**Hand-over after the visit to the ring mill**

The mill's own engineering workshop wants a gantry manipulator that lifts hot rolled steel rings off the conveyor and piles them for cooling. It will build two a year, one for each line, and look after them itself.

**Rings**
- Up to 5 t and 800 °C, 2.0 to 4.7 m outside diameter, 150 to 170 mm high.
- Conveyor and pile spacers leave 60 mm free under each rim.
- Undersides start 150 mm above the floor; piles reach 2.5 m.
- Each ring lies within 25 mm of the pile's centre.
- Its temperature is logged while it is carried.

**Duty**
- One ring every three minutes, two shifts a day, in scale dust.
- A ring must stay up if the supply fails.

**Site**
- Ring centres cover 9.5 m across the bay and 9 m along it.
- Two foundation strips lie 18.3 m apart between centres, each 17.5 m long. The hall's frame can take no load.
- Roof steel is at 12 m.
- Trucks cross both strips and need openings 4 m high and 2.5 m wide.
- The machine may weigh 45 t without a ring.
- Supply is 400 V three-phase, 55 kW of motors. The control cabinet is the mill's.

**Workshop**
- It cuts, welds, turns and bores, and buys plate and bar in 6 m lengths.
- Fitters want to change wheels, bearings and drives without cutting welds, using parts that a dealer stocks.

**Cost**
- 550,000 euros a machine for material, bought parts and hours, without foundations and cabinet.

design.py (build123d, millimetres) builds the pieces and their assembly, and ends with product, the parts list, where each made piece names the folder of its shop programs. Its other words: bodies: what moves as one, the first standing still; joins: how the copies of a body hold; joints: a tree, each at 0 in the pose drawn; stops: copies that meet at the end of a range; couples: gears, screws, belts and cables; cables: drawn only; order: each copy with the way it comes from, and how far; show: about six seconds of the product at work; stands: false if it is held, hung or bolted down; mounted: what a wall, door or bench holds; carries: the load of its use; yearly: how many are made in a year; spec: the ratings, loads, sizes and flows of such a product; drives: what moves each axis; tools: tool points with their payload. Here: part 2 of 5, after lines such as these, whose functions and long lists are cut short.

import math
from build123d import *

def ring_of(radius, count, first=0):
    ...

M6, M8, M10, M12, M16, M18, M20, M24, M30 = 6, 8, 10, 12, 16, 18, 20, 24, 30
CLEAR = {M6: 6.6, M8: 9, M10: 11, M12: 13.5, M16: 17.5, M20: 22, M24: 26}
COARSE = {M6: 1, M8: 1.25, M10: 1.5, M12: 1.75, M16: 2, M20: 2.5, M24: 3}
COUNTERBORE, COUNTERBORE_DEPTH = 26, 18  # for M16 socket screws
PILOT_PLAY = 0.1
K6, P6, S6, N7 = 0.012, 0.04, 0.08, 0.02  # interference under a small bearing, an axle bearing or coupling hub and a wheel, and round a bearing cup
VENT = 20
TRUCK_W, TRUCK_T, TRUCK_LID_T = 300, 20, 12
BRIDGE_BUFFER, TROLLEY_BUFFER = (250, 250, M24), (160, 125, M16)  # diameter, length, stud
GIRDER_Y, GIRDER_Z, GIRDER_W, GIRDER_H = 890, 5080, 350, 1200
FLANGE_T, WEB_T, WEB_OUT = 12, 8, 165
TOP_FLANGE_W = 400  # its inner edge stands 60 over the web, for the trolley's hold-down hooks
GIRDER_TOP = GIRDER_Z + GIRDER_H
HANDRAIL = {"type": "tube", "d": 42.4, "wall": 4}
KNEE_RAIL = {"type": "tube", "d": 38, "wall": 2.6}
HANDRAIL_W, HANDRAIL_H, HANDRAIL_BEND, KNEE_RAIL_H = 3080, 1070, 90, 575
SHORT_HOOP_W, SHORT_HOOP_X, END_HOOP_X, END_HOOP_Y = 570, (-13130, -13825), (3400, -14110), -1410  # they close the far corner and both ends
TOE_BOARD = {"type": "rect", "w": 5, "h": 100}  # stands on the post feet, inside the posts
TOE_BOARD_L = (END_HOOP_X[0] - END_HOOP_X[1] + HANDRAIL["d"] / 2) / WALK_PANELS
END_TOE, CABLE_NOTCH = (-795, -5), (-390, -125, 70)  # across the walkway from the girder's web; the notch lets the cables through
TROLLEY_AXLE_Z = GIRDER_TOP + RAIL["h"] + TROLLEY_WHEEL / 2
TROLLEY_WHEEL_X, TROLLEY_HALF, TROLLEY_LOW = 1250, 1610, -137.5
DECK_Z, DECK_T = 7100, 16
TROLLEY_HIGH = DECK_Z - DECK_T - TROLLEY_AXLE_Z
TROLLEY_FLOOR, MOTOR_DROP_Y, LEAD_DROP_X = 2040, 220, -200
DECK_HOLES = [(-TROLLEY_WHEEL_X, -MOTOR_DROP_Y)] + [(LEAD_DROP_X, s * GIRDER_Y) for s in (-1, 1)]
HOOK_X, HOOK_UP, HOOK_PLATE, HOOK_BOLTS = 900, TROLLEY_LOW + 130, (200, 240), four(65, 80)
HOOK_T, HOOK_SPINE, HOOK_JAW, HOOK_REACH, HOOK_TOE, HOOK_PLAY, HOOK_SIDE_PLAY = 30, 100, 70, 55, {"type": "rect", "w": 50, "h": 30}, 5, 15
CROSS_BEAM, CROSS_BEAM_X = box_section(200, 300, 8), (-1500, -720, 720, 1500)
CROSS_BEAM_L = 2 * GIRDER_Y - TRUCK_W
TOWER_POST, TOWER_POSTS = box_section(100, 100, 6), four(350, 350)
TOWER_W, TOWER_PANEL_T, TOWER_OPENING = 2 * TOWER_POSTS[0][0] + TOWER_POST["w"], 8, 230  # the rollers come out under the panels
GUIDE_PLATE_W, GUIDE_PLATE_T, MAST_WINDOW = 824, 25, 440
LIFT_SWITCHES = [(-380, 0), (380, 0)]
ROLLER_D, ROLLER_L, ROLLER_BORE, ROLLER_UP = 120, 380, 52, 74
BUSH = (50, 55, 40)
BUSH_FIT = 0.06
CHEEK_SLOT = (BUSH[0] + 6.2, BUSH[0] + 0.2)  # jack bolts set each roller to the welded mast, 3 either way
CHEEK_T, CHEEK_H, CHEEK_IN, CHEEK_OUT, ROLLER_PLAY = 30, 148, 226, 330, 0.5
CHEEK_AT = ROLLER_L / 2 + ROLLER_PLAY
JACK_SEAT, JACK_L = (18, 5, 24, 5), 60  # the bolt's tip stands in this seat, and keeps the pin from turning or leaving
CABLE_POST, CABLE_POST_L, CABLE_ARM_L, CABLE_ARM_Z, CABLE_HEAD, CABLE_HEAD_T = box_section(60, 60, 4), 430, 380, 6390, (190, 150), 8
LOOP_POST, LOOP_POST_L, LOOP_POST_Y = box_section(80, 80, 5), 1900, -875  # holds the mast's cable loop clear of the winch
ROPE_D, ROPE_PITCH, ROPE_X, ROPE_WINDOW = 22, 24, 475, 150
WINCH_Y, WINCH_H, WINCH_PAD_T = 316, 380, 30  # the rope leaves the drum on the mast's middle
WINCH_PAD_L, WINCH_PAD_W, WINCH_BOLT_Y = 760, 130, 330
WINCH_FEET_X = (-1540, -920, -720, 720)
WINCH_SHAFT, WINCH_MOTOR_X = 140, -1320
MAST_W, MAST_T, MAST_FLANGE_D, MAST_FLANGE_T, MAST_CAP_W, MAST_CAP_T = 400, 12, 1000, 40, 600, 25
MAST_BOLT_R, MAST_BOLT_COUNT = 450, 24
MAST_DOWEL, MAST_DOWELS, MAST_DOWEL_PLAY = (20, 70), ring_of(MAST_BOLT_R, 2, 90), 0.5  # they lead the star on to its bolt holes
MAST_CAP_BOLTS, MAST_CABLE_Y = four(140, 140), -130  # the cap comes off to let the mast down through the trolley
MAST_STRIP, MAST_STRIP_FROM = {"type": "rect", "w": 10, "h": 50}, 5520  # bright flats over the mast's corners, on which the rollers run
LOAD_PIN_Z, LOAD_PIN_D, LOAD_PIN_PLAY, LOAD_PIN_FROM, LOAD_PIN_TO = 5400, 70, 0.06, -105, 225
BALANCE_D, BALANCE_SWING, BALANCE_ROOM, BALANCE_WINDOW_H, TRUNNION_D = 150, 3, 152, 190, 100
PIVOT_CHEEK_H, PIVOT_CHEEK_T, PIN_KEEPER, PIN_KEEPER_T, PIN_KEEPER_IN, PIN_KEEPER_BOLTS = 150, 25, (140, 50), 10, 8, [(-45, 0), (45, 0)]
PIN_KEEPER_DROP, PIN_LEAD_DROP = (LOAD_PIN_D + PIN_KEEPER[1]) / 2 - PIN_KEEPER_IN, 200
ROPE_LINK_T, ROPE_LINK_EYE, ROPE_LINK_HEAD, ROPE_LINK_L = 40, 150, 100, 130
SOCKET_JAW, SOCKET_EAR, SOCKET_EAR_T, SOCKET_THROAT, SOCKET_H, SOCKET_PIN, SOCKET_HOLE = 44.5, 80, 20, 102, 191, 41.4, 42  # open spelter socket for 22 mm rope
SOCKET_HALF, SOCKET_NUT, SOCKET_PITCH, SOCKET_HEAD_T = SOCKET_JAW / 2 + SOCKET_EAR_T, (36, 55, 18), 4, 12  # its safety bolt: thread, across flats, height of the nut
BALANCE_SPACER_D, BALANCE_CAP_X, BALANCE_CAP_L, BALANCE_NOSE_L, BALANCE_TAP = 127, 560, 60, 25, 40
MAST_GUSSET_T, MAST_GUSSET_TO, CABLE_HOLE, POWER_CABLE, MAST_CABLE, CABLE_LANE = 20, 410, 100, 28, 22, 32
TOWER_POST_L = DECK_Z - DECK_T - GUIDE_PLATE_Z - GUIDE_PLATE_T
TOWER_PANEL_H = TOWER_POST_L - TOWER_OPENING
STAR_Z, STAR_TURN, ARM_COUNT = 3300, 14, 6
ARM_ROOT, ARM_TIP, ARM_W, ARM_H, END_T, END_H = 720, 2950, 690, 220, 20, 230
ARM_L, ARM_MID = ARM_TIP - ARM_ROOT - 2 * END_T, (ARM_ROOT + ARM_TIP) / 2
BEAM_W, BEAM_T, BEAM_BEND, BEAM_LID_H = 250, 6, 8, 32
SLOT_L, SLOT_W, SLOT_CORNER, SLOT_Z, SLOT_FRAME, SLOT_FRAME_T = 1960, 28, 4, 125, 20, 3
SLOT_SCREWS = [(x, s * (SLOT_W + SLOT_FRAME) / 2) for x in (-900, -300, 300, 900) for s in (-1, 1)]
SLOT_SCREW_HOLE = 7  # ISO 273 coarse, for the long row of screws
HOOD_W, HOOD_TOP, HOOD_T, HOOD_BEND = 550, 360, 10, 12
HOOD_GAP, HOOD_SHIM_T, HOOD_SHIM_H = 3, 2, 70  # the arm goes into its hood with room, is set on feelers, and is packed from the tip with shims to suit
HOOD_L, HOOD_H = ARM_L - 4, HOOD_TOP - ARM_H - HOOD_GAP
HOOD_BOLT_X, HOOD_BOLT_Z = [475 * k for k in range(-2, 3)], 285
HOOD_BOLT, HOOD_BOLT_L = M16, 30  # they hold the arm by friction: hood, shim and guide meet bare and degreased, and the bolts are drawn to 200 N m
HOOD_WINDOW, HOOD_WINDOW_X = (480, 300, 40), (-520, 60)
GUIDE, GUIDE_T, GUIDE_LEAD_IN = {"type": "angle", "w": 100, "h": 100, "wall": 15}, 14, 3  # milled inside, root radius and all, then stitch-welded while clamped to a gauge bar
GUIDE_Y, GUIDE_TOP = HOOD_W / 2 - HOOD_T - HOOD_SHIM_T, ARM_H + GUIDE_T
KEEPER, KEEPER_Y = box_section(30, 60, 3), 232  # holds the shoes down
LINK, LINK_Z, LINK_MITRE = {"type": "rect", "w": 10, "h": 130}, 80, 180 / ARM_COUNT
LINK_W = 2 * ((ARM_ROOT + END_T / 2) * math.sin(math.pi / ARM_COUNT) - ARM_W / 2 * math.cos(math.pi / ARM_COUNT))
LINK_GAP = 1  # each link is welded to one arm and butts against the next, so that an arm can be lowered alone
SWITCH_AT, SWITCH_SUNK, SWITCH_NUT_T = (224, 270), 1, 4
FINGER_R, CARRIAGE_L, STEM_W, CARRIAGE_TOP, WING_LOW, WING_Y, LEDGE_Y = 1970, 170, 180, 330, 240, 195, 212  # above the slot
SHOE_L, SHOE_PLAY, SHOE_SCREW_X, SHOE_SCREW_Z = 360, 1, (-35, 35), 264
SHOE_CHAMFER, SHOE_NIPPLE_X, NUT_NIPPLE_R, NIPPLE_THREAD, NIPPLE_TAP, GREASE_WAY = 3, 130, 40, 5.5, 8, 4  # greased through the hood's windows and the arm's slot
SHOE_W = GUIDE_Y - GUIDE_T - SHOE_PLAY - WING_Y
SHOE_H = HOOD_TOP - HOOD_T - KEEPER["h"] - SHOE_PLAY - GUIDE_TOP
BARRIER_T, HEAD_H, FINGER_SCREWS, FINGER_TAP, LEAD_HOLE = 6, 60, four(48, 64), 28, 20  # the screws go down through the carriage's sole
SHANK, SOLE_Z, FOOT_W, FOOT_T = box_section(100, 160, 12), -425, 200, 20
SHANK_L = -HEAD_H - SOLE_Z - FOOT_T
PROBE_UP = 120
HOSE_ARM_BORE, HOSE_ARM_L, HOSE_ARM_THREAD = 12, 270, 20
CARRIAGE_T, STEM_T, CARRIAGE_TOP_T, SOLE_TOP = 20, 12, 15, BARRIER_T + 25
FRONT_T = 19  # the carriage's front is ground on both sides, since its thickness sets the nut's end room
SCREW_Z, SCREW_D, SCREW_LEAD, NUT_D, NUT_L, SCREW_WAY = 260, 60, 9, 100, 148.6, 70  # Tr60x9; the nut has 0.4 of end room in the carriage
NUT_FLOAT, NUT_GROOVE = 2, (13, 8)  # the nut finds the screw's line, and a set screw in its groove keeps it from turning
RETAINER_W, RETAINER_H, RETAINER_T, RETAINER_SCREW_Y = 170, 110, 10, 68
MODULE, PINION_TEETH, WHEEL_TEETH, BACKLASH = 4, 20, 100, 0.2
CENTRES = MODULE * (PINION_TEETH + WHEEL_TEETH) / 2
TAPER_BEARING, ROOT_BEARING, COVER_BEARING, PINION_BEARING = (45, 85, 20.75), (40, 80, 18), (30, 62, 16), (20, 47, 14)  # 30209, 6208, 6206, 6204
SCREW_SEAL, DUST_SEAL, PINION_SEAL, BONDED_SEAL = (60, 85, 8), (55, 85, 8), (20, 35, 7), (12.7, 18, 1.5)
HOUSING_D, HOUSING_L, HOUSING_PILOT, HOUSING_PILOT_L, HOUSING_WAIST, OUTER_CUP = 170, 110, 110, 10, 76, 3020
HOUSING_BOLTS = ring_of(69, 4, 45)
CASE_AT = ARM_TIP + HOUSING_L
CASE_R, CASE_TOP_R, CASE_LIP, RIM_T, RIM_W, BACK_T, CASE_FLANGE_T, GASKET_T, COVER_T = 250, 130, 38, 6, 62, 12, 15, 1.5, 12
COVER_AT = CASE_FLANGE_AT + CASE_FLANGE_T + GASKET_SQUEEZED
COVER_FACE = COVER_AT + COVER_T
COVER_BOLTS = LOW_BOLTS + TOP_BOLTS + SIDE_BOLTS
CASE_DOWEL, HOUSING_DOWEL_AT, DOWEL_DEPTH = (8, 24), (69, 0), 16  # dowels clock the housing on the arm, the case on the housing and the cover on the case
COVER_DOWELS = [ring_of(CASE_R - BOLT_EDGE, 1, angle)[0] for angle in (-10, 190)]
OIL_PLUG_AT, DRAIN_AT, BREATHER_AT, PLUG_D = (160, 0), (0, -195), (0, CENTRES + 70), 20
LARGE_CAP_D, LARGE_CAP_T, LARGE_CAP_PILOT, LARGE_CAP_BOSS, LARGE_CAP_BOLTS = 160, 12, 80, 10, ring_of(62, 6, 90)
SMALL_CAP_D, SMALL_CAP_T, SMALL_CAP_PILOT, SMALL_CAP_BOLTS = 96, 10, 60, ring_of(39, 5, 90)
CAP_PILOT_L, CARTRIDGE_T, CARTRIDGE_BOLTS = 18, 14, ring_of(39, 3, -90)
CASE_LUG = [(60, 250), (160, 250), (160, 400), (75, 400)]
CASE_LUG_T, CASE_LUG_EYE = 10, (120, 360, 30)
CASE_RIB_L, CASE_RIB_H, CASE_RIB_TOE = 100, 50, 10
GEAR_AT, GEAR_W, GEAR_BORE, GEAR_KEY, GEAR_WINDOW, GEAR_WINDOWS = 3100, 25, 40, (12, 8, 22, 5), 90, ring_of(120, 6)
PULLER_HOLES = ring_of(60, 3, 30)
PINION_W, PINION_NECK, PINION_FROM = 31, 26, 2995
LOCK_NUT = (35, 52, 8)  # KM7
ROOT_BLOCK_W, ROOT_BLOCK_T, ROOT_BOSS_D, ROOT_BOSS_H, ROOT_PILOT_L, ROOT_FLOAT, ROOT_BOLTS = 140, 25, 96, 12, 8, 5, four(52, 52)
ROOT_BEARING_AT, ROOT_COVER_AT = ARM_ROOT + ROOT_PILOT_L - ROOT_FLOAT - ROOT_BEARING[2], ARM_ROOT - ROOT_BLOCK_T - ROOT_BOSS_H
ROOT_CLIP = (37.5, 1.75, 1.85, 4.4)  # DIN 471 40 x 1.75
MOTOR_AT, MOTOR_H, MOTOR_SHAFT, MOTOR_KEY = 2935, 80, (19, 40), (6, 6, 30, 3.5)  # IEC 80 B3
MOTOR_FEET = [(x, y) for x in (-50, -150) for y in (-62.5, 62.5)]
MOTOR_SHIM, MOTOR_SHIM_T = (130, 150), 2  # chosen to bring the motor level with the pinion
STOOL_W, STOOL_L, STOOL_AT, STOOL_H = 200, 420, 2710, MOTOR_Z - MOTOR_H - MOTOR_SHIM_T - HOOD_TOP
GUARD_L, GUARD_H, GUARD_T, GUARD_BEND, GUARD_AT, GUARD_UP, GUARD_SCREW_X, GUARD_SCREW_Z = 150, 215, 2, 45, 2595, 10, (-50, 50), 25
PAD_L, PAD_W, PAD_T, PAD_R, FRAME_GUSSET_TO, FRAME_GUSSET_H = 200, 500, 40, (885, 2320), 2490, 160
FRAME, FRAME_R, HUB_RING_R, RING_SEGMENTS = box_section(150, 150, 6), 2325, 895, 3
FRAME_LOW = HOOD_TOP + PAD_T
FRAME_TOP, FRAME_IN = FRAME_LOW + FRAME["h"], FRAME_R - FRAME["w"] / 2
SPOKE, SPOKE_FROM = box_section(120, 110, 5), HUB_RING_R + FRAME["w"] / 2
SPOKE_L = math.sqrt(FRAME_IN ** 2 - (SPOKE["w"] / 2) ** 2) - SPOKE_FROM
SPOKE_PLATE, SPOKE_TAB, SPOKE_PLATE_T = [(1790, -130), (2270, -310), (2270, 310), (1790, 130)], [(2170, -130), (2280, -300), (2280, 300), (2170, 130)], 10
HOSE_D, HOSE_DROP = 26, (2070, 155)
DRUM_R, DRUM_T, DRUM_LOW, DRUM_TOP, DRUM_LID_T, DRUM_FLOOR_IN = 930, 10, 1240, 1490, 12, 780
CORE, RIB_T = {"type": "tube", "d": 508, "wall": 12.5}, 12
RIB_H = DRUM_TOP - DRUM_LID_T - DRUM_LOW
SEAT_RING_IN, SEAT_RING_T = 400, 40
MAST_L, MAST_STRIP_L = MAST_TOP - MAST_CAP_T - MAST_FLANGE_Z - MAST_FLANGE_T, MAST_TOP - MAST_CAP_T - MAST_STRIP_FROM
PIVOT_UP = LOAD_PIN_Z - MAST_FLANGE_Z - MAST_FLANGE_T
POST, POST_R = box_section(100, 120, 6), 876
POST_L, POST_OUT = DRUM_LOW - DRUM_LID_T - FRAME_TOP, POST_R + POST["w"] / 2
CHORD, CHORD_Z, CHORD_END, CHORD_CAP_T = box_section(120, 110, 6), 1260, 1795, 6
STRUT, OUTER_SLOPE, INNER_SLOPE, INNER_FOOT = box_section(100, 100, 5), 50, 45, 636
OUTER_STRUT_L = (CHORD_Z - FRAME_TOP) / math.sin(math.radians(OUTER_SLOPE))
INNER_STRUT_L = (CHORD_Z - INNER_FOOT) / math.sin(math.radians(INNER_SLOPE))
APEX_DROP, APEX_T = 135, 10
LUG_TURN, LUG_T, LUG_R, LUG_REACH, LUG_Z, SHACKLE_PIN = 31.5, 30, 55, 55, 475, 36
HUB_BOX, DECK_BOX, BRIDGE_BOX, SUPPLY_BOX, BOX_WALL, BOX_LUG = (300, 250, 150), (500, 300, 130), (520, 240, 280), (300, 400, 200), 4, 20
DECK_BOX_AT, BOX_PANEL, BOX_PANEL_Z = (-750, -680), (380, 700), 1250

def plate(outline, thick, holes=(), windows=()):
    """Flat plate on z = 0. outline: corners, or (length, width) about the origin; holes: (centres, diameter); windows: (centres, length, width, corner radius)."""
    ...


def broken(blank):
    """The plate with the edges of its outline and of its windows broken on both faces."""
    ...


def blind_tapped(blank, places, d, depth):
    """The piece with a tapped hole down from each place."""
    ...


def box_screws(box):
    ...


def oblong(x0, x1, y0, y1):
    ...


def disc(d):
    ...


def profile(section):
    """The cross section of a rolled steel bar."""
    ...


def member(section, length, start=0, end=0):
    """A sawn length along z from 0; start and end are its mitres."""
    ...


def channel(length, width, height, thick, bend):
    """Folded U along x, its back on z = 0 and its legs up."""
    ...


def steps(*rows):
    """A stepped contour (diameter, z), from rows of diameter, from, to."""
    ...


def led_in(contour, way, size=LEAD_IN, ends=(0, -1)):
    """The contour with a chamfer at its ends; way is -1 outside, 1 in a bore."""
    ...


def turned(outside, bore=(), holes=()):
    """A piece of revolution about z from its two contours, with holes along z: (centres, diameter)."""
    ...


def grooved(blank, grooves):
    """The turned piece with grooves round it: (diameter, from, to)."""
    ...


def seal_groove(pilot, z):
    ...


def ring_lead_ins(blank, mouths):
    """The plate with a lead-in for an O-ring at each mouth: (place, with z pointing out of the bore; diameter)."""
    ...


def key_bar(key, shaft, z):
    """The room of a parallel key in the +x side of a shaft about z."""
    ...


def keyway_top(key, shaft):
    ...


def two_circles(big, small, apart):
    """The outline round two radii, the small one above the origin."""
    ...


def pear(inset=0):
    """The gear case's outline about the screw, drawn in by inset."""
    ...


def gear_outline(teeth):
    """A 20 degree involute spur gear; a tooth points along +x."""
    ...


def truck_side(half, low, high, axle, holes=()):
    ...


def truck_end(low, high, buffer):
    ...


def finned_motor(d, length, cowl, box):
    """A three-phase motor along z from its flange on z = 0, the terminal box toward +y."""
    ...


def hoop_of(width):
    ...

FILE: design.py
def make_short_hoop():
    return hoop_of(SHORT_HOOP_W)


HANDRAIL_POST_L, KNEE_RAIL_L, SHORT_KNEE_RAIL_L = HANDRAIL_H - HANDRAIL["d"] / 4, HANDRAIL_W / 2 - HANDRAIL["d"], SHORT_HOOP_W - HANDRAIL["d"]


def make_handrail_post():
    """Its top is saddled to the hoop's rail."""
    blank = member(HANDRAIL, HANDRAIL_POST_L)
    with BuildPart() as post:
        add(blank)
        with Locations(Location((0, 0, HANDRAIL_H), (0, 90, 0))):
            Cylinder((HANDRAIL["d"] + PILOT_PLAY) / 2, 2 * HANDRAIL["d"], mode=Mode.SUBTRACT)
    return post.part


def make_knee_rail():
    return member(KNEE_RAIL, KNEE_RAIL_L)


def make_short_knee_rail():
    return member(KNEE_RAIL, SHORT_KNEE_RAIL_L)


def make_toe_board():
    return member(TOE_BOARD, TOE_BOARD_L)


def make_end_toe_board():
    (first, last), (near, far, high), top = END_TOE, CABLE_NOTCH, TOE_BOARD["h"]
    return plate([(first, 0), (near, 0), (near, high), (far, high), (far, 0), (last, 0), (last, top), (first, top)], TOE_BOARD["w"])


# ================================================================ trolley and winch
def make_trolley_side():
    return broken(truck_side(TROLLEY_HALF, TROLLEY_LOW, TROLLEY_HIGH, TROLLEY_WHEEL_X))


def make_trolley_inner_side():
    return truck_side(TROLLEY_HALF, TROLLEY_LOW, TROLLEY_HIGH, TROLLEY_WHEEL_X, [([(s * HOOK_X + x, HOOK_UP + y) for s in (-1, 1) for x, y in HOOK_BOLTS], M20)])


# A hook's rib is drawn from the middle of its plate's face: x toward the mast, y up.
HOOK_THROAT = TOP_FLANGE_W - GIRDER_W / 2 + HOOK_SIDE_PLAY - TRUCK_W / 2 - TRUCK_T
HOOK_TOE_LOW = GIRDER_TOP - FLANGE_T - HOOK_PLAY - HOOK_TOE["h"] - TROLLEY_AXLE_Z - HOOK_UP


def make_hook_plate():
    return plate(HOOK_PLATE, TRUCK_T, [(HOOK_BOLTS, CLEAR[M20])])


def make_hook_rib():
    half, back, tip, heel = HOOK_PLATE[1] / 2 - 10, HOOK_THROAT + HOOK_SPINE, HOOK_THROAT - HOOK_REACH, HOOK_TOE_LOW - HOOK_JAW
    return plate([(0, half), (0, -half), (HOOK_THROAT, -half), (HOOK_THROAT, HOOK_TOE_LOW), (tip, HOOK_TOE_LOW), (tip, HOOK_TOE_LOW - HOOK_JAW / 2), (HOOK_THROAT, heel), (back - HOOK_JAW / 2, heel),
                  (back, HOOK_TOE_LOW), (back, -half / 2), (HOOK_T, half)], HOOK_T)


def make_hook_toe():
    return member(HOOK_TOE, HOOK_PLATE[0])


def make_trolley_floor():
    return plate((TROLLEY_FLOOR, TRUCK_W - 2 * TRUCK_T), TRUCK_LID_T)


def make_trolley_end():
    return truck_end(TROLLEY_LOW, TROLLEY_HIGH, TROLLEY_BUFFER)


def make_deck():
    screws = [(DECK_BOX_AT[0] + x, DECK_BOX_AT[1] + y) for x, y in box_screws(DECK_BOX)]
    return broken(plate((2 * (TROLLEY_HALF + TRUCK_T), 2 * GIRDER_Y + TRUCK_W), DECK_T, [(screws, M8), (DECK_HOLES, CABLE_HOLE)],
                        [([(0, 0)], MAST_WINDOW, MAST_WINDOW, 10), ([(-ROPE_X - 30, 0), (ROPE_X + 30, 0)], ROPE_WINDOW, ROPE_WINDOW, 40)]))


def make_cross_beam():
    return member(CROSS_BEAM, CROSS_BEAM_L)


def make_tower_post():
    return member(TOWER_POST, TOWER_POST_L)


def make_tower_side():
    foot, head, knee = TOWER_W / 2, CROSS_BEAM_X[2] - CROSS_BEAM["w"] / 2, TOWER_PANEL_H - CROSS_BEAM["h"]
    return plate([(-foot, 0), (foot, 0), (head, knee), (head, TOWER_PANEL_H), (-head, TOWER_PANEL_H), (-head, knee)], TOWER_PANEL_T)


def make_tower_end():
    return plate(oblong(20 - TOWER_W / 2, TOWER_W / 2 - 20, 0, TOWER_PANEL_H), TOWER_PANEL_T)


def make_guide_plate():
    return plate((GUIDE_PLATE_W, GUIDE_PLATE_W), GUIDE_PLATE_T, [(TOWER_POSTS, VENT), (LIFT_SWITCHES, M18)], [([(0, 0)], MAST_WINDOW, MAST_WINDOW, 10)])


ROLLER_AT = (MAST_W + ROLLER_D) / 2 + MAST_STRIP["w"]


CHEEK = [(CHEEK_IN, 0), (CHEEK_OUT, 0), (CHEEK_OUT, ROLLER_UP + 45), (MAST_CAP_W / 2, CHEEK_H), (CHEEK_IN, CHEEK_H)]


def make_roller_cheek():
    blank = plate(CHEEK, CHEEK_T)
    with BuildPart() as cheek:
        add(blank)
        with BuildSketch():
            with Locations((ROLLER_AT, ROLLER_UP)):
                SlotOverall(*CHEEK_SLOT)
        extrude(amount=CHEEK_T, mode=Mode.SUBTRACT)
        with BuildSketch(Plane.YZ.offset(ROLLER_AT)):
            with Locations((ROLLER_UP, CHEEK_T / 2)):
                Circle(M16 / 2)
        extrude(amount=CHEEK_OUT - ROLLER_AT, mode=Mode.SUBTRACT)
    return cheek.part


GUIDE_ROLLER = (led_in(steps((ROLLER_D, -ROLLER_L / 2, ROLLER_L / 2)), -1, 2),
                led_in(steps((BUSH[1], -ROLLER_L / 2, BUSH[2] - ROLLER_L / 2), (ROLLER_BORE, BUSH[2] - ROLLER_L / 2, ROLLER_L / 2 - BUSH[2]), (BUSH[1], ROLLER_L / 2 - BUSH[2], ROLLER_L / 2)), 1))


def make_guide_roller():
    return turned(*GUIDE_ROLLER)


def make_roller_bush():
    return turned(steps((BUSH[1] + BUSH_FIT, 0, BUSH[2])), steps((BUSH[0], 0, BUSH[2])))


JACKS_AT, JACK_HEAD = (-CHEEK_AT - CHEEK_T / 2, CHEEK_AT + CHEEK_T / 2), ROLLER_AT + BUSH[0] / 2 - JACK_SEAT[3] + JACK_L
ROLLER_PIN = led_in(steps((BUSH[0] - 0.05, -CHEEK_AT - CHEEK_T - 5, CHEEK_AT + CHEEK_T + 5)), -1)


def make_roller_pin():
    blank, seats = turned(ROLLER_PIN), [key_bar(JACK_SEAT, BUSH[0], z) for z in JACKS_AT]
    with BuildPart() as pin:
        add(blank)
        add(seats, mode=Mode.SUBTRACT)
    return pin.part


def circlip(groove, thick, _, wide):
    with BuildPart() as clip:
        with BuildSketch():
            Circle(groove / 2 + wide)
            Circle(groove / 2, mode=Mode.SUBTRACT)
            Rectangle(groove, 6, align=(Align.MIN, Align.CENTER), mode=Mode.SUBTRACT)
        extrude(amount=thick)
    return clip.part


def make_cable_arm():
    return member(CABLE_POST, CABLE_ARM_L)


def make_cable_post():
    return member(CABLE_POST, CABLE_POST_L)


def make_cable_post_head():
    return plate(CABLE_HEAD, CABLE_HEAD_T, [([(0, 0)], VENT)])


def make_loop_post():
    return member(LOOP_POST, LOOP_POST_L)


def rubber_bush(bore=(), holes=()):
    """For a cable hole; its collar lies on z = 0."""
    return turned(steps((CABLE_HOLE + 0.5, -DRUM_LID_T, 0), (CABLE_HOLE + 16, 0, 6)), bore, holes)


def make_cable_bush():
    return rubber_bush(led_in(steps((CABLE_HOLE - 20, -DRUM_LID_T, 6)), 1, 3))


def make_cable_grip():
    return rubber_bush(holes=[(ring_of(CABLE_LANE / 2, 2), MAST_CABLE)])


def make_winch_pad():
    return plate((WINCH_PAD_W, WINCH_PAD_L), WINCH_PAD_T, [([(0, -WINCH_BOLT_Y), (0, WINCH_BOLT_Y)], M24)])


def pedestal(head, thick):
    """A foot of the winch under its axis, which lies along z; the sole is at y = -WINCH_H."""
    with BuildPart() as foot:
        with BuildSketch():
            Circle(head)
            Polygon((-200, -WINCH_H), (200, -WINCH_H), (head, 0), (-head, 0), align=None)
        extrude(amount=thick / 2, both=True)
        with Locations((0, -WINCH_H, 0)):
            Box(WINCH_PAD_L - 20, 40, WINCH_PAD_W - 10, align=(Align.CENTER, Align.MIN, Align.CENTER))
            with Locations(Location((-WINCH_BOLT_Y, 0, 0), (90, 0, 0)), Location((WINCH_BOLT_Y, 0, 0), (90, 0, 0))):
                Cylinder(CLEAR[M24] / 2, 80, mode=Mode.SUBTRACT)
    return foot.part


def make_winch_reducer():
    foot = pedestal(170, 70)
    with BuildPart() as case:
        with Locations(*[(0, 0, x) for x in WINCH_FEET_X[:2]]):
            add(foot)
        with Locations((0, 0, -990)):
            Cylinder(170, 280)
            Cylinder(280, 230)  # planetary stages
            with Locations((0, 0, 100), (0, 0, -100)):
                Cylinder(300, 30)
        with Locations((0, 0, WINCH_MOTOR_X)):
            Box(380, 380, 380)  # bevel stage
        with Locations((0, 0, -850)):
            Cylinder(WINCH_SHAFT / 2 + 0.05, 400.4, mode=Mode.SUBTRACT)
    return case.part


def make_winch_motor():
    return finned_motor(380, 720, 220, 190)


def make_winch_bearing():
    foot = pedestal(150, 110)
    with BuildPart() as block:
        add(foot)
        Cylinder(WINCH_SHAFT / 2 + 0.05, 200, mode=Mode.SUBTRACT)
    return block.part


def make_winch_drums():
    """Shaft with two grooved drums and the brake disc."""
    core, first, last = 2 * WINCH_Y - ROPE_D, ROPE_X - 1.5 * ROPE_PITCH, ROPE_X + 4.5 * ROPE_PITCH
    grooves = [(core + rise, ROPE_X + ROPE_PITCH * k + dz) for k in range(-1, 5) for rise, dz in ((12, -12), (0, -5), (0, 5))]
    drum = [(WINCH_SHAFT, first - 20), (720, first - 20), (720, first), *grooves, (core + 12, last), (720, last), (720, last + 20), (200, last + 20), (200, 664), (WINCH_SHAFT, 664)]
    disc_rows = steps((200, 776, 860), (640, 860, 890), (WINCH_SHAFT, 890, 900), (20, 900, 970))
    return turned([(WINCH_SHAFT, -1050), *[(d, -z) for d, z in drum[::-1]], *drum, (WINCH_SHAFT, 776), *disc_rows])


def make_winch_limit():
    """Geared cam switch and encoder on the drum shaft's end, with its stay to the caliper."""
    with BuildPart() as limit:
        with Locations((0, 0, 225)):
            Cylinder(55, 150, align=(Align.CENTER, Align.CENTER, Align.MIN))
            Box(60, 340, 8, align=(Align.CENTER, Align.MAX, Align.MIN))
            Cylinder(10.05, 52, mode=Mode.SUBTRACT)
    return limit.part


def make_winch_brake():
    """Spring-applied caliper on the outer bearing's side."""
    with BuildPart() as brake:
        with Locations((0, -190, 55)):
            Box(200, 290, 70, align=(Align.CENTER, Align.CENTER, Align.MIN))
        with Locations((0, -290, 125)):
            Box(200, 150, 100, align=(Align.CENTER, Align.CENTER, Align.MIN))
        Cylinder(105, 500, mode=Mode.SUBTRACT)
        with Locations((0, 0, 155)):
            Cylinder(325, 32, mode=Mode.SUBTRACT)
    return brake.part


# ================================================================ mast
def make_mast_side():
    return plate(oblong(-MAST_W / 2 + MAST_T, MAST_W / 2 - MAST_T, 0, MAST_L), MAST_T, windows=[([(0, PIVOT_UP)], BALANCE_ROOM, BALANCE_WINDOW_H, 70)])


def make_mast_face():
    return plate(oblong(-MAST_W / 2, MAST_W / 2, 0, MAST_L), MAST_T)


def make_mast_back():
    holes = [([(0, PIVOT_UP)], LOAD_PIN_D + 4), ([(x, PIVOT_UP - PIN_KEEPER_DROP) for x, _ in PIN_KEEPER_BOLTS], M12), ([(0, PIVOT_UP - PIN_LEAD_DROP)], LEAD_HOLE)]
    return plate(oblong(-MAST_W / 2, MAST_W / 2, 0, MAST_L), MAST_T, holes)


def make_mast_strip():
    return member(MAST_STRIP, MAST_STRIP_L)


MAST_BOLTS = ring_of(MAST_BOLT_R, MAST_BOLT_COUNT, 180 / MAST_BOLT_COUNT)


def make_mast_flange():
    return plate(disc(MAST_FLANGE_D), MAST_FLANGE_T, [([(0, 0)], 3 * CABLE_HOLE), (MAST_BOLTS, CLEAR[M24]), (MAST_DOWELS, MAST_DOWEL[0] + MAST_DOWEL_PLAY)])


def make_mast_head():
    return plate((MAST_W, MAST_W), MAST_CAP_T, [([(0, MAST_CABLE_Y)], CABLE_HOLE), (MAST_CAP_BOLTS, M20)])


def make_mast_cap():
    return broken(plate((MAST_CAP_W, MAST_WINDOW), MAST_CAP_T, [([(0, MAST_CABLE_Y)], CABLE_HOLE), (MAST_CAP_BOLTS, CLEAR[M20])]))


def make_mast_gusset():
    """The balance beam comes to rest on its top edge."""
    swing = math.radians(BALANCE_SWING)
    high = lambda x: PIVOT_UP - BALANCE_D / 2 / math.cos(swing) - x * math.tan(swing)
    return plate([(MAST_W / 2, 0), (MAST_GUSSET_TO, 0), (MAST_GUSSET_TO, high(MAST_GUSSET_TO)), (MAST_W / 2, high(MAST_W / 2))], MAST_GUSSET_T)


def make_pivot_cheek():
    return plate((MAST_W - 2 * MAST_T, PIVOT_CHEEK_H), PIVOT_CHEEK_T, [([(0, 0)], LOAD_PIN_D)])


def make_load_pin():
    """Its keeper's slot, toward -y, sets the line along which it measures."""
    blank = turned([*led_in(steps((LOAD_PIN_D - LOAD_PIN_PLAY, LOAD_PIN_FROM, LOAD_PIN_TO)), -1, 3), *steps((20, LOAD_PIN_TO, LOAD_PIN_TO + 25))])
    with BuildPart() as pin:
        add(blank)
        with Locations((0, PIN_KEEPER_IN - LOAD_PIN_D / 2, MAST_W / 2 + PIN_KEEPER_T / 2)):
            Box(LOAD_PIN_D, LOAD_PIN_D, PIN_KEEPER_T + 0.4, align=(Align.CENTER, Align.MAX, Align.CENTER), mode=Mode.SUBTRACT)
    return pin.part


def make_pin_keeper():
    return plate(PIN_KEEPER, PIN_KEEPER_T, [(PIN_KEEPER_BOLTS, CLEAR[M12])])


ROPE_LINK_AT = ROPE_X - ROPE_LINK_T / 2
BALANCE_END = ROPE_LINK_AT + ROPE_LINK_T - 1
BALANCE_BEAM = led_in(steps((TRUNNION_D - PILOT_PLAY, -BALANCE_END, -ROPE_LINK_AT), (BALANCE_D, -ROPE_LINK_AT, ROPE_LINK_AT), (TRUNNION_D - PILOT_PLAY, ROPE_LINK_AT, BALANCE_END)), -1)
BALANCE_SPACER = (led_in(steps((BALANCE_SPACER_D, ROPE_LINK_AT + ROPE_LINK_T, BALANCE_CAP_X)), -1), led_in(steps((CLEAR[M24], ROPE_LINK_AT + ROPE_LINK_T, BALANCE_CAP_X)), 1))
BALANCE_CAP_END = BALANCE_CAP_X + BALANCE_CAP_L + BALANCE_NOSE_L
BALANCE_CAP = (led_in(steps((BALANCE_D, BALANCE_CAP_X, BALANCE_CAP_X + BALANCE_CAP_L), (TRUNNION_D, BALANCE_CAP_X + BALANCE_CAP_L, BALANCE_CAP_END)), -1, 4),
               led_in(steps((CLEAR[M24], BALANCE_CAP_X, BALANCE_CAP_END)), 1))


def make_balance_beam():
    blank = blind_tapped(turned(BALANCE_BEAM), [Pos(0, 0, BALANCE_END), Rot(0, 180, 0) * Pos(0, 0, BALANCE_END)], M24, BALANCE_TAP)
    with BuildPart() as beam:
        add(blank)
        with BuildSketch(Plane.YZ):
            Circle(LOAD_PIN_D / 2)
        extrude(amount=BALANCE_D, both=True, mode=Mode.SUBTRACT)
    return beam.part


def make_balance_spacer():
    return turned(*BALANCE_SPACER)


def make_balance_cap():
    return turned(*BALANCE_CAP)


def make_rope_link():
    return plate(two_circles(ROPE_LINK_EYE / 2, ROPE_LINK_HEAD / 2, ROPE_LINK_L), ROPE_LINK_T, [([(0, 0)], TRUNNION_D), ([(0, ROPE_LINK_L)], SOCKET_HOLE)])


def make_rope_socket():
    """Its pin lies along z, and the rope leaves toward +y."""
    with BuildPart() as socket:
        with BuildSketch():
            Circle(SOCKET_EAR / 2)
            Rectangle(0.7 * SOCKET_EAR, SOCKET_THROAT + 20, align=(Align.CENTER, Align.MIN))
        extrude(amount=SOCKET_HALF, both=True)
        Box(2 * SOCKET_EAR, 2 * SOCKET_THROAT, SOCKET_JAW, mode=Mode.SUBTRACT)
        with Locations(Location((0, SOCKET_THROAT, 0), (-90, 0, 0))):
            Cone(SOCKET_EAR / 2, ROPE_D, SOCKET_H - SOCKET_THROAT, align=(Align.CENTER, Align.CENTER, Align.MIN))
        Cylinder(SOCKET_PIN / 2, 2 * SOCKET_HALF, mode=Mode.SUBTRACT)
    return socket.part


SOCKET_THREAD = (SOCKET_HALF - SOCKET_PITCH, SOCKET_HALF + SOCKET_NUT[2] + 2 * SOCKET_PITCH)


def make_socket_pin():
    """The split pin behind its nut is left out"""
    shank = turned(led_in(steps((SOCKET_PIN, -SOCKET_HALF, SOCKET_THREAD[0]), (SOCKET_NUT[0], *SOCKET_THREAD)), -1, ends=[-1]))
    with BuildPart() as pin:
        add(shank)
        with BuildSketch(Plane.XY.offset(-SOCKET_HALF)):
            RegularPolygon(SOCKET_NUT[1] / 2, 6, major_radius=False)
        extrude(amount=-SOCKET_HEAD_T)
    return pin.part


def dowel(d, length):
    return turned(led_in(steps((d, 0, length)), -1, d / 10))


# ================================================================ star frame
def make_drum_shell():
    return turned(steps((2 * DRUM_R, DRUM_LOW, DRUM_TOP)), steps((2 * (DRUM_R - DRUM_T), DRUM_LOW, DRUM_TOP)))


def make_drum_lid():
    return plate(disc(2 * (DRUM_R - DRUM_T) - PILOT_PLAY), DRUM_LID_T, [([(0, 0)], CABLE_HOLE), (box_screws(HUB_BOX), M8)])


def make_drum_floor():
    return plate(disc(2 * DRUM_R), DRUM_LID_T, [([(0, 0)], 2 * DRUM_FLOOR_IN), (ring_of(POST_R, ARM_COUNT), VENT)])


def make_drum_core():
    return member(CORE, RIB_H)


def make_drum_rib():
    return plate(oblong(CORE["d"] / 2, DRUM_R - DRUM_T - PILOT_PLAY / 2, 0, RIB_H), RIB_T)


def make_seat_ring():
    return plate(disc(MAST_FLANGE_D), SEAT_RING_T, [([(0, 0)], 2 * SEAT_RING_IN), (MAST_BOLTS, M24), (MAST_DOWELS, MAST_DOWEL[0])])


def make_hub_post():
    return member(POST, POST_L)


def rolled_segment(radius):
    section = Plane.XZ * Pos(radius, 0) * profile(FRAME)
    with BuildPart() as segment:
        revolve(section, axis=Axis.Z, revolution_arc=360 / RING_SEGMENTS)
    return segment.part


def make_frame_segment():
    return rolled_segment(FRAME_R)


def make_hub_ring_segment():
    return rolled_segment(HUB_RING_R)

def make_spoke():
    return member(SPOKE, SPOKE_L)


def make_spoke_plate():
    return plate(SPOKE_PLATE, SPOKE_PLATE_T, [([HOSE_DROP], 2 * HOSE_D)])


def make_spoke_tab():
    return plate(SPOKE_TAB, SPOKE_PLATE_T)


def make_top_chord():
    return member(CHORD, CHORD_END - DRUM_R)


def make_chord_cap():
    return plate((CHORD["w"], CHORD["h"]), CHORD_CAP_T, [([(0, 0)], CHORD_CAP_T)])


def make_outer_strut():
    return member(STRUT, OUTER_STRUT_L, OUTER_SLOPE - 90, OUTER_SLOPE - 90)


def make_inner_strut():
    return member(STRUT, INNER_STRUT_L, -INNER_SLOPE, 90 - INNER_SLOPE)


def strut_edge(outer, side, z):
    """The radius at height z of a strut's inner (-1) or outer (1) face."""
    slope = math.radians(OUTER_SLOPE if outer else INNER_SLOPE)
    middle = FRAME_R - (z - FRAME_TOP) / math.tan(slope) if outer else POST_OUT + (z - INNER_FOOT) / math.tan(slope)
    return middle + side * STRUT["w"] / 2 / math.sin(slope)


def make_apex_gusset():
    low, high = CHORD_Z - APEX_DROP, CHORD_Z - 10
    return plate([(strut_edge(False, 1, low), low), (strut_edge(True, -1, low), low), (strut_edge(True, -1, high), high), (strut_edge(False, 1, high), high)], APEX_T)


def make_chord_gusset():
    low = CHORD_Z - APEX_DROP
    return plate([(strut_edge(False, -1, low), low), (strut_edge(False, -1, CHORD_Z), CHORD_Z), (strut_edge(False, -1, low), CHORD_Z)], APEX_T)


def make_frame_pad():
    return plate((PAD_L, PAD_W), PAD_T)


def make_frame_gusset():
    face, edge = FRAME_R + FRAME["w"] / 2, PAD_R[1] + PAD_L / 2
    return plate([(face, FRAME_LOW), (edge, FRAME_LOW), (edge, HOOD_TOP), (FRAME_GUSSET_TO, HOOD_TOP), (FRAME_GUSSET_TO, HOOD_TOP + APEX_T), (face, HOOD_TOP + FRAME_GUSSET_H)], APEX_T)


def make_lifting_lug():
    with BuildSketch() as outline:
        with Locations((LUG_REACH, 0)):
            Circle(LUG_R - 5)
        Rectangle(LUG_REACH, 2 * LUG_R - 10, align=(Align.MIN, Align.CENTER))
    return plate(outline.sketch, LUG_T, [([(LUG_REACH, 0)], SHACKLE_PIN + 2)])


def make_shackle_bow():
    """Dee shackle; its pin lies along z and it hangs toward -y."""
    with BuildPart() as bow:
        with BuildLine(Plane.ZY) as path:
            Line((-46, -20), (-46, -135))
            ThreePointArc((-46, -135), (0, -181), (46, -135))
            Line((46, -135), (46, -20))
        with BuildSketch(Plane(origin=path.line @ 0, z_dir=(0, 1, 0))):
            Circle(15)
        sweep()
        with Locations((0, 0, -46), (0, 0, 46)):
            Cylinder(36, 34)
        Cylinder(SHACKLE_PIN / 2, 200, mode=Mode.SUBTRACT)
    return bow.part


def make_shackle_pin():
    return turned(led_in(steps((SHACKLE_PIN, -75, 63), (52, 63, 75), (40, 75, 105)), -1, 3))


def make_arm_hood():
    blank = channel(HOOD_L, HOOD_W, HOOD_H, HOOD_T, HOOD_BEND)
    with BuildPart() as hood:
        add(blank)
        with BuildSketch():
            with Locations(*[(x, 0) for x in HOOD_WINDOW_X]):
                RectangleRounded(*HOOD_WINDOW)
        extrude(amount=HOOD_T, mode=Mode.SUBTRACT)
        with BuildSketch(Plane.XZ):
            with Locations(*[(x, HOOD_TOP - HOOD_BOLT_Z) for x in HOOD_BOLT_X]):
                Circle(CLEAR[HOOD_BOLT] / 2)
        extrude(amount=HOOD_W, both=True, mode=Mode.SUBTRACT)
    return hood.part


def make_hood_shim():
    return plate((HOOD_L, HOOD_SHIM_H), HOOD_SHIM_T, [([(x, 0) for x in HOOD_BOLT_X], CLEAR[M20])])


def make_shoe_keeper():
    return member(KEEPER, HOOD_L)


STOOL_BOLTS = [(MOTOR_AT - STOOL_AT + x, y) for x, y in MOTOR_FEET]
STOOL_SCREWS = [(GUARD_AT - STOOL_AT + x, STOOL_H - GUARD_SCREW_Z) for x in GUARD_SCREW_X]


def make_motor_stool():
    blank = channel(STOOL_L, STOOL_W, STOOL_H, HOOD_T, HOOD_BEND)
    with BuildPart() as stool:
        add(blank)
        with Locations(*STOOL_BOLTS):
            Cylinder(M8 / 2, 2 * HOOD_T, mode=Mode.SUBTRACT)
        with BuildSketch(Plane.XZ):
            with Locations(*STOOL_SCREWS):
                Circle(M6 / 2)
        extrude(amount=STOOL_W, both=True, mode=Mode.SUBTRACT)
    return stool.part


MOTOR_SHIM_AT = MOTOR_AT + sum(x for x, _ in MOTOR_FEET) / len(MOTOR_FEET)


def make_motor_shim():
    return plate(MOTOR_SHIM, MOTOR_SHIM_T, [([(MOTOR_AT + x - MOTOR_SHIM_AT, y) for x, y in MOTOR_FEET], CLEAR[M10])])


GUARD_W = STOOL_W + 2 * GUARD_T
GUARD_HOLES = [(x, GUARD_H + GUARD_UP - GUARD_SCREW_Z) for x in GUARD_SCREW_X]


def make_encoder_guard():
    blank = channel(GUARD_L, GUARD_W, GUARD_H, GUARD_T, GUARD_BEND)
    with BuildPart() as guard:
        add(blank)
        with BuildSketch(Plane.XZ):
            with Locations(*GUARD_HOLES):
                Circle(CLEAR[M6] / 2)
        extrude(amount=GUARD_W, both=True, mode=Mode.SUBTRACT)
    return guard.part


def make_root_link():
    return member(LINK, LINK_W - LINK_GAP, -LINK_MITRE, LINK_MITRE)


# ================================================================ arm
BEAM_H = ARM_H - BEAM_LID_H


def make_plain_beam():
    return channel(ARM_L, BEAM_W, BEAM_H, BEAM_T, BEAM_BEND)


def make_slotted_beam():
    blank = make_plain_beam()
    with BuildPart() as beam:
        add(blank)
        with BuildSketch(Plane.XZ):
            with Locations((0, SLOT_Z)):
                RectangleRounded(SLOT_L, SLOT_W, SLOT_CORNER)
        extrude(amount=BEAM_W, both=True, mode=Mode.SUBTRACT)
        with BuildSketch(Plane.XZ):
            with Locations(*[(x, SLOT_Z + z) for x, z in SLOT_SCREWS]):
                Circle(M6 / 2)
        extrude(amount=BEAM_W, mode=Mode.SUBTRACT)
    return beam.part


def make_beam_lid():
    return channel(ARM_L, BEAM_W, BEAM_LID_H, BEAM_T, BEAM_BEND)


def make_slot_frame():
    return broken(plate((SLOT_L + 2 * SLOT_FRAME, SLOT_W + 2 * SLOT_FRAME), SLOT_FRAME_T, [(SLOT_SCREWS, SLOT_SCREW_HOLE)], [([(0, 0)], SLOT_L, SLOT_W, SLOT_CORNER)]))


GUIDE_BOLTS = [(HOOD_BOLT_Z - ARM_H, ARM_L / 2 + x) for x in HOOD_BOLT_X]


def make_shoe_guide():
    blank = member({**GUIDE, "wall": GUIDE_T}, ARM_L)
    with BuildPart() as guide:
        add(blank)
        chamfer(guide.edges().filter_by(Axis.Z).group_by(Axis.Y)[-1].sort_by(Axis.X)[0], GUIDE_LEAD_IN)
        with BuildSketch(Plane.YZ):
            with Locations(*GUIDE_BOLTS):
                Circle(HOOD_BOLT / 2)
        extrude(amount=GUIDE_T, mode=Mode.SUBTRACT)
    return guide.part


def arm_end(pilot, bolts, *more):
    half = [(ARM_W / 2, 0), (ARM_W / 2, END_H), (GUIDE_Y, END_H), (GUIDE_Y, HOOD_TOP)]
    holes = [([(0, SCREW_Z)], pilot + PILOT_PLAY), ([(x, SCREW_Z + y) for x, y in bolts], M12), ([SWITCH_AT], M18), *more]
    return broken(plate(half + [(-x, y) for x, y in half[::-1]], END_T, holes))


def make_tip_plate():
    return arm_end(HOUSING_PILOT, HOUSING_BOLTS, ([(HOUSING_DOWEL_AT[0], SCREW_Z)], CASE_DOWEL[0]))


def make_root_plate():
    return arm_end(ROOT_BOSS_D, ROOT_BOLTS)


# ================================================================ carriage and finger
SHOE_TOP = GUIDE_TOP + SHOE_H
CARRIAGE_HALF = [(STEM_W / 2, SOLE_TOP), (STEM_W / 2, WING_LOW), (WING_Y, WING_LOW), (WING_Y, SHOE_TOP), (LEDGE_Y, SHOE_TOP), (LEDGE_Y, CARRIAGE_TOP)]
CARRIAGE_OUTLINE = CARRIAGE_HALF + [(-x, y) for x, y in CARRIAGE_HALF[::-1]]
CARRIAGE_GAP = CARRIAGE_L / 2 - CARRIAGE_T
RETAINER_AT = FINGER_R + CARRIAGE_GAP + FRONT_T
RETAINER_SCREWS = [(-RETAINER_SCREW_Y, 0), (RETAINER_SCREW_Y, 0)]


def make_carriage_back():
    return plate(CARRIAGE_OUTLINE, CARRIAGE_T, [([(0, SCREW_Z)], SCREW_WAY)])


def make_carriage_front(thick=FRONT_T):
    return plate(CARRIAGE_OUTLINE, thick, [([(0, SCREW_Z)], NUT_D + 2 * NUT_FLOAT), ([(x, SCREW_Z) for x, _ in RETAINER_SCREWS], M12)])


def make_carriage_sole():
    return plate((CARRIAGE_L, STEM_W), SOLE_TOP - BARRIER_T, [(FINGER_SCREWS, CLEAR[M16]), ([(0, 0)], 2 * LEAD_HOLE)])


def make_carriage_side():
    return plate(oblong(-CARRIAGE_GAP, CARRIAGE_GAP, SOLE_TOP, WING_LOW), STEM_T, [([(0, SLOT_Z)], M20)])


def make_carriage_wing():
    return plate(oblong(-CARRIAGE_GAP, CARRIAGE_GAP, WING_LOW, CARRIAGE_TOP), CARRIAGE_T, [([(x, SHOE_SCREW_Z) for x in SHOE_SCREW_X], M16)])


def make_carriage_top():
    return plate((2 * CARRIAGE_GAP, NUT_D), CARRIAGE_TOP_T, [([(0, 0)], M12)])


SHOE_SCREWS = [(x, SHOE_SCREW_Z - GUIDE_TOP - SHOE_H / 2) for x in SHOE_SCREW_X]


def make_slide_shoe():
    """Its sole is toward -y; grease goes in at the back and comes out under the sole."""
    with BuildPart() as shoe:
        Box(SHOE_L, SHOE_H, SHOE_W, align=(Align.CENTER, Align.CENTER, Align.MIN))
        chamfer(shoe.edges().group_by(Axis.Z)[-1].sort_by(Axis.Y)[0], SHOE_CHAMFER)
        with Locations(*[(x, y, SHOE_W) for x, y in SHOE_SCREWS]):
            CounterBoreHole(CLEAR[M16] / 2, COUNTERBORE / 2, COUNTERBORE_DEPTH)
        with Locations((SHOE_NIPPLE_X, 0, 0)):
            Cylinder(M6 / 2, NIPPLE_TAP, align=(Align.CENTER, Align.CENTER, Align.MIN), mode=Mode.SUBTRACT)
            Cylinder((M6 - COARSE[M6]) / 2, SHOE_W / 2 + GREASE_WAY, align=(Align.CENTER, Align.CENTER, Align.MIN), mode=Mode.SUBTRACT)
        with Locations(Location((SHOE_NIPPLE_X, 0, SHOE_W / 2), (90, 0, 0))):
            Cylinder(GREASE_WAY / 2, SHOE_H, align=(Align.CENTER, Align.CENTER, Align.MIN), mode=Mode.SUBTRACT)
    return shoe.part


def make_grease_nipple():
    head = turned([(M6, -NIPPLE_THREAD), (M6, 3), (4.9, 4.4), (4.9, 5.8), (6.5, 6.8), (6.5, 7.9), (3.2, 10.5)], steps((2.5, -NIPPLE_THREAD, 3)))
    hexagon = hex_nut(M6, 7, 3)
    with BuildPart() as nipple:
        add([head, hexagon])
    return nipple.part


def make_nut_retainer():
    with BuildSketch() as outline:
        RectangleRounded(RETAINER_W, RETAINER_H, 10)
        Circle(SCREW_WAY / 2, mode=Mode.SUBTRACT)
        Rectangle(SCREW_WAY, RETAINER_H, align=(Align.CENTER, Align.MAX), mode=Mode.SUBTRACT)
    return plate(outline.sketch, RETAINER_T, [(RETAINER_SCREWS, CLEAR[M12])])


def make_heat_barrier():
    return plate((CARRIAGE_L, CARRIAGE_L), BARRIER_T, [(FINGER_SCREWS, CLEAR[M16]), ([(0, 0)], LEAD_HOLE)])


def make_finger_head():
    return blind_tapped(plate((CARRIAGE_L, CARRIAGE_L), HEAD_H, [([(0, 0)], LEAD_HOLE)]), [Pos(x, y, HEAD_H) for x, y in FINGER_SCREWS], M16, FINGER_TAP)


def make_finger_shank():
    blank = member(SHANK, SHANK_L)
    with BuildPart() as shank:
        add(blank)
        with Locations(Location((-SHANK["w"] / 2, 0, PROBE_UP), (0, 90, 0))):
            Cylinder(M18 / 2, 2 * SHANK["wall"], mode=Mode.SUBTRACT)
    return shank.part


def make_finger_foot():
    with BuildSketch() as outline:
        RectangleRounded(FOOT_W, FOOT_W, 5)
    return plate(outline.sketch, FOOT_T)


def make_hose_arm():
    """A pipe with an M20 thread at z = 0, which carries the probe's lead out through the slot."""
    return turned(led_in(steps((M20, 0, HOSE_ARM_THREAD + HOSE_ARM_L)), -1), steps((HOSE_ARM_BORE, 0, HOSE_ARM_THREAD + HOSE_ARM_L)))


def make_sensor():
    """Barrel sensor M18 x 1; its face is on z = 0."""
    return turned(steps((M18, 0, 36), (14, 36, 44)))


# ================================================================ finger drive
GEAR_FACE = GEAR_AT + GEAR_W
COVER_BEARING_AT = COVER_AT
ROOT_SHOULDER = ROOT_BEARING_AT + ROOT_BEARING[2]


def make_lead_screw():
    rows = [(ROOT_BEARING[0], ROOT_BEARING_AT - 7, ROOT_BEARING_AT - ROOT_CLIP[2]), (ROOT_CLIP[0], ROOT_BEARING_AT - ROOT_CLIP[2], ROOT_BEARING_AT), (ROOT_BEARING[0] + K6, ROOT_BEARING_AT, ROOT_SHOULDER),
            (48, ROOT_SHOULDER, ARM_ROOT + 2 * END_T), (SCREW_D, ARM_ROOT + 2 * END_T, ARM_TIP - 2 * END_T), (DUST_SEAL[0], ARM_TIP - 2 * END_T, ARM_TIP), (TAPER_BEARING[0] + K6, ARM_TIP, GEAR_AT - 3),
            (GEAR_BORE, GEAR_AT - 3, GEAR_FACE - 1), (LOCK_NUT[0], GEAR_FACE - 1, COVER_BEARING_AT), (COVER_BEARING[0] + K6, COVER_BEARING_AT, COVER_BEARING_AT + COVER_BEARING[2])]
    blank, seat = turned(led_in(steps(*rows), -1)), make_gear_key()
    with BuildPart() as screw:
        add(blank)
        add(seat, mode=Mode.SUBTRACT)
    return screw.part


def make_lead_nut():
    blank = turned(led_in(steps((NUT_D, 0, NUT_L)), -1), steps((SCREW_D + 0.2, 0, NUT_L)))
    with BuildPart() as nut:
        add(blank)
        with Locations((0, NUT_D / 2, NUT_L / 2)):
            Box(NUT_GROOVE[0], 2 * NUT_GROOVE[1], NUT_L, mode=Mode.SUBTRACT)
        with Locations((0, -NUT_NIPPLE_R, NUT_L)):
            Cylinder(M6 / 2, 2 * NIPPLE_TAP, mode=Mode.SUBTRACT)
            Cylinder(GREASE_WAY / 2, NUT_L + GREASE_WAY, mode=Mode.SUBTRACT)
        with Locations(Location((0, 0, NUT_L / 2), (90, 0, 0))):
            Cylinder(GREASE_WAY / 2 - 0.5, NUT_NIPPLE_R, align=(Align.CENTER, Align.CENTER, Align.MIN), mode=Mode.SUBTRACT)
    return nut.part


def make_gear_key():
    return key_bar(GEAR_KEY, GEAR_BORE, GEAR_AT + GEAR_W / 2 - 1)


def make_lock_nut():
    bore, outside, width = LOCK_NUT
    blank = turned(steps((outside, 0, width)), steps((bore, 0, width)))
    with BuildPart() as nut:
        add(blank)
        with PolarLocations(outside / 2, 4):
            Box(4, 5, 2 * width, mode=Mode.SUBTRACT)
    return nut.part


INNER_CUP = ARM_TIP + TAPER_BEARING[2]
SCREW_HOUSING = (led_in(steps((HOUSING_PILOT, -HOUSING_PILOT_L, 0), (HOUSING_D, 0, HOUSING_L), (HOUSING_PILOT, HOUSING_L, HOUSING_L + HOUSING_PILOT_L)), -1),
                 led_in(steps((TAPER_BEARING[1] - N7, -HOUSING_PILOT_L, INNER_CUP - ARM_TIP), (HOUSING_WAIST, INNER_CUP - ARM_TIP, OUTER_CUP - ARM_TIP), (TAPER_BEARING[1] - N7, OUTER_CUP - ARM_TIP, HOUSING_L + HOUSING_PILOT_L)), 1))


HOUSING_RING_AT, CAP_RING_AT = HOUSING_L + HOUSING_PILOT_L / 2, -COVER_T / 2
HOUSING_GROOVE, LARGE_CAP_GROOVE, SMALL_CAP_GROOVE = seal_groove(HOUSING_PILOT, HOUSING_RING_AT), seal_groove(LARGE_CAP_PILOT, CAP_RING_AT), seal_groove(SMALL_CAP_PILOT, CAP_RING_AT)


def make_screw_housing():
    blank = grooved(turned(*SCREW_HOUSING, holes=[(HOUSING_BOLTS, CLEAR[M12])]), HOUSING_GROOVE)
    with BuildPart() as housing:
        add(blank)
        with Locations((*HOUSING_DOWEL_AT, 0), (*HOUSING_DOWEL_AT, HOUSING_L)):
            Cylinder(CASE_DOWEL[0] / 2, 2 * DOWEL_DEPTH, mode=Mode.SUBTRACT)
    return housing.part


SPACER_AT = OUTER_CUP + TAPER_BEARING[2]
GEAR_SPACER = (led_in(steps((SCREW_SEAL[0], 0, GEAR_AT - SPACER_AT)), -1), led_in(steps((TAPER_BEARING[0] + 0.05, 0, GEAR_AT - SPACER_AT)), 1))


def make_gear_spacer():
    return turned(*GEAR_SPACER)


GEAR_SEAT = GEAR_BORE + 0.03


def make_gear_wheel():
    teeth = gear_outline(WHEEL_TEETH)
    with BuildPart() as wheel:
        extrude(teeth, amount=GEAR_W, dir=(0, 0, 1))
        with BuildSketch():
            Circle(GEAR_SEAT / 2)
            Rectangle(keyway_top(GEAR_KEY, GEAR_BORE), GEAR_KEY[0], align=(Align.MIN, Align.CENTER))
            with Locations(*GEAR_WINDOWS):
                Circle(GEAR_WINDOW / 2)
            with Locations(*PULLER_HOLES):
                Circle(M8 / 2)
        extrude(amount=GEAR_W, mode=Mode.SUBTRACT)
    return wheel.part


PINION_AT = GEAR_AT + (GEAR_W - PINION_W) / 2 - PINION_FROM
REAR_BEARING_AT, FRONT_BEARING_AT = CASE_AT + 2, COVER_FACE - CAP_PILOT_L + 2
PINION_SHAFT = led_in(steps((MOTOR_SHAFT[0] + K6, 0, MOTOR_SHAFT[1]), (PINION_BEARING[0] + K6, MOTOR_SHAFT[1], REAR_BEARING_AT + PINION_BEARING[2] - PINION_FROM),
                            (PINION_NECK, REAR_BEARING_AT + PINION_BEARING[2] - PINION_FROM, PINION_AT), (MODULE * (PINION_TEETH + 2), PINION_AT, PINION_AT + PINION_W),
                            (PINION_NECK, PINION_AT + PINION_W, FRONT_BEARING_AT - PINION_FROM), (PINION_BEARING[0] + K6, FRONT_BEARING_AT - PINION_FROM, FRONT_BEARING_AT + PINION_BEARING[2] - PINION_FROM)), -1)


def make_pinion_key():
    return key_bar(MOTOR_KEY, MOTOR_SHAFT[0], MOTOR_SHAFT[1] / 2)


def make_pinion_shaft():
    body, teeth, seat = turned([(min(d, PINION_NECK), z) for d, z in PINION_SHAFT]), Pos(0, 0, PINION_AT) * gear_outline(PINION_TEETH), make_pinion_key()
    with BuildPart() as shaft:
        add(body)
        extrude(teeth, amount=PINION_W, dir=(0, 0, 1))
        add(seat, mode=Mode.SUBTRACT)
    return shaft.part


def about_pinion(points):
    return [(x, CENTRES + y) for x, y in points]


def case_back_blank():
    return plate(pear(CASE_LIP - 2 * RIM_T - 2), BACK_T, [([(0, 0)], HOUSING_PILOT + PILOT_PLAY), ([(0, CENTRES)], SMALL_CAP_PILOT + PILOT_PLAY), (HOUSING_BOLTS, CLEAR[M12]),
                                                          (about_pinion(CARTRIDGE_BOLTS), M6), ([BREATHER_AT], M16), ([DRAIN_AT], PLUG_D), ([HOUSING_DOWEL_AT], CASE_DOWEL[0])])


def make_case_back():
    return ring_lead_ins(case_back_blank(), [(FLIP, HOUSING_PILOT + PILOT_PLAY), (Pos(0, CENTRES) * FLIP, SMALL_CAP_PILOT + PILOT_PLAY)])


def make_case_rim():
    outside, inside = pear(CASE_LIP - RIM_T), pear(CASE_LIP)
    with BuildPart() as rim:
        extrude(outside, amount=RIM_W, dir=(0, 0, 1))
        extrude(inside, amount=RIM_W, dir=(0, 0, 1), mode=Mode.SUBTRACT)
    return rim.part


def make_case_flange():
    return plate(pear() - pear(CASE_LIP), CASE_FLANGE_T, [(COVER_BOLTS, M10), (COVER_DOWELS, CASE_DOWEL[0])])


def make_case_lug():
    return plate(CASE_LUG, CASE_LUG_T, [([CASE_LUG_EYE[:2]], CASE_LUG_EYE[2])])


def make_case_rib():
    return plate([(-CASE_RIB_L, 0), (0, 0), (0, CASE_RIB_H), (-CASE_RIB_L, CASE_RIB_TOE)], CASE_LUG_T)


def make_gasket():
    return plate(pear() - pear(CASE_LIP), GASKET_T, [(COVER_BOLTS, CLEAR[M10]), (COVER_DOWELS, CLEAR[M8])])
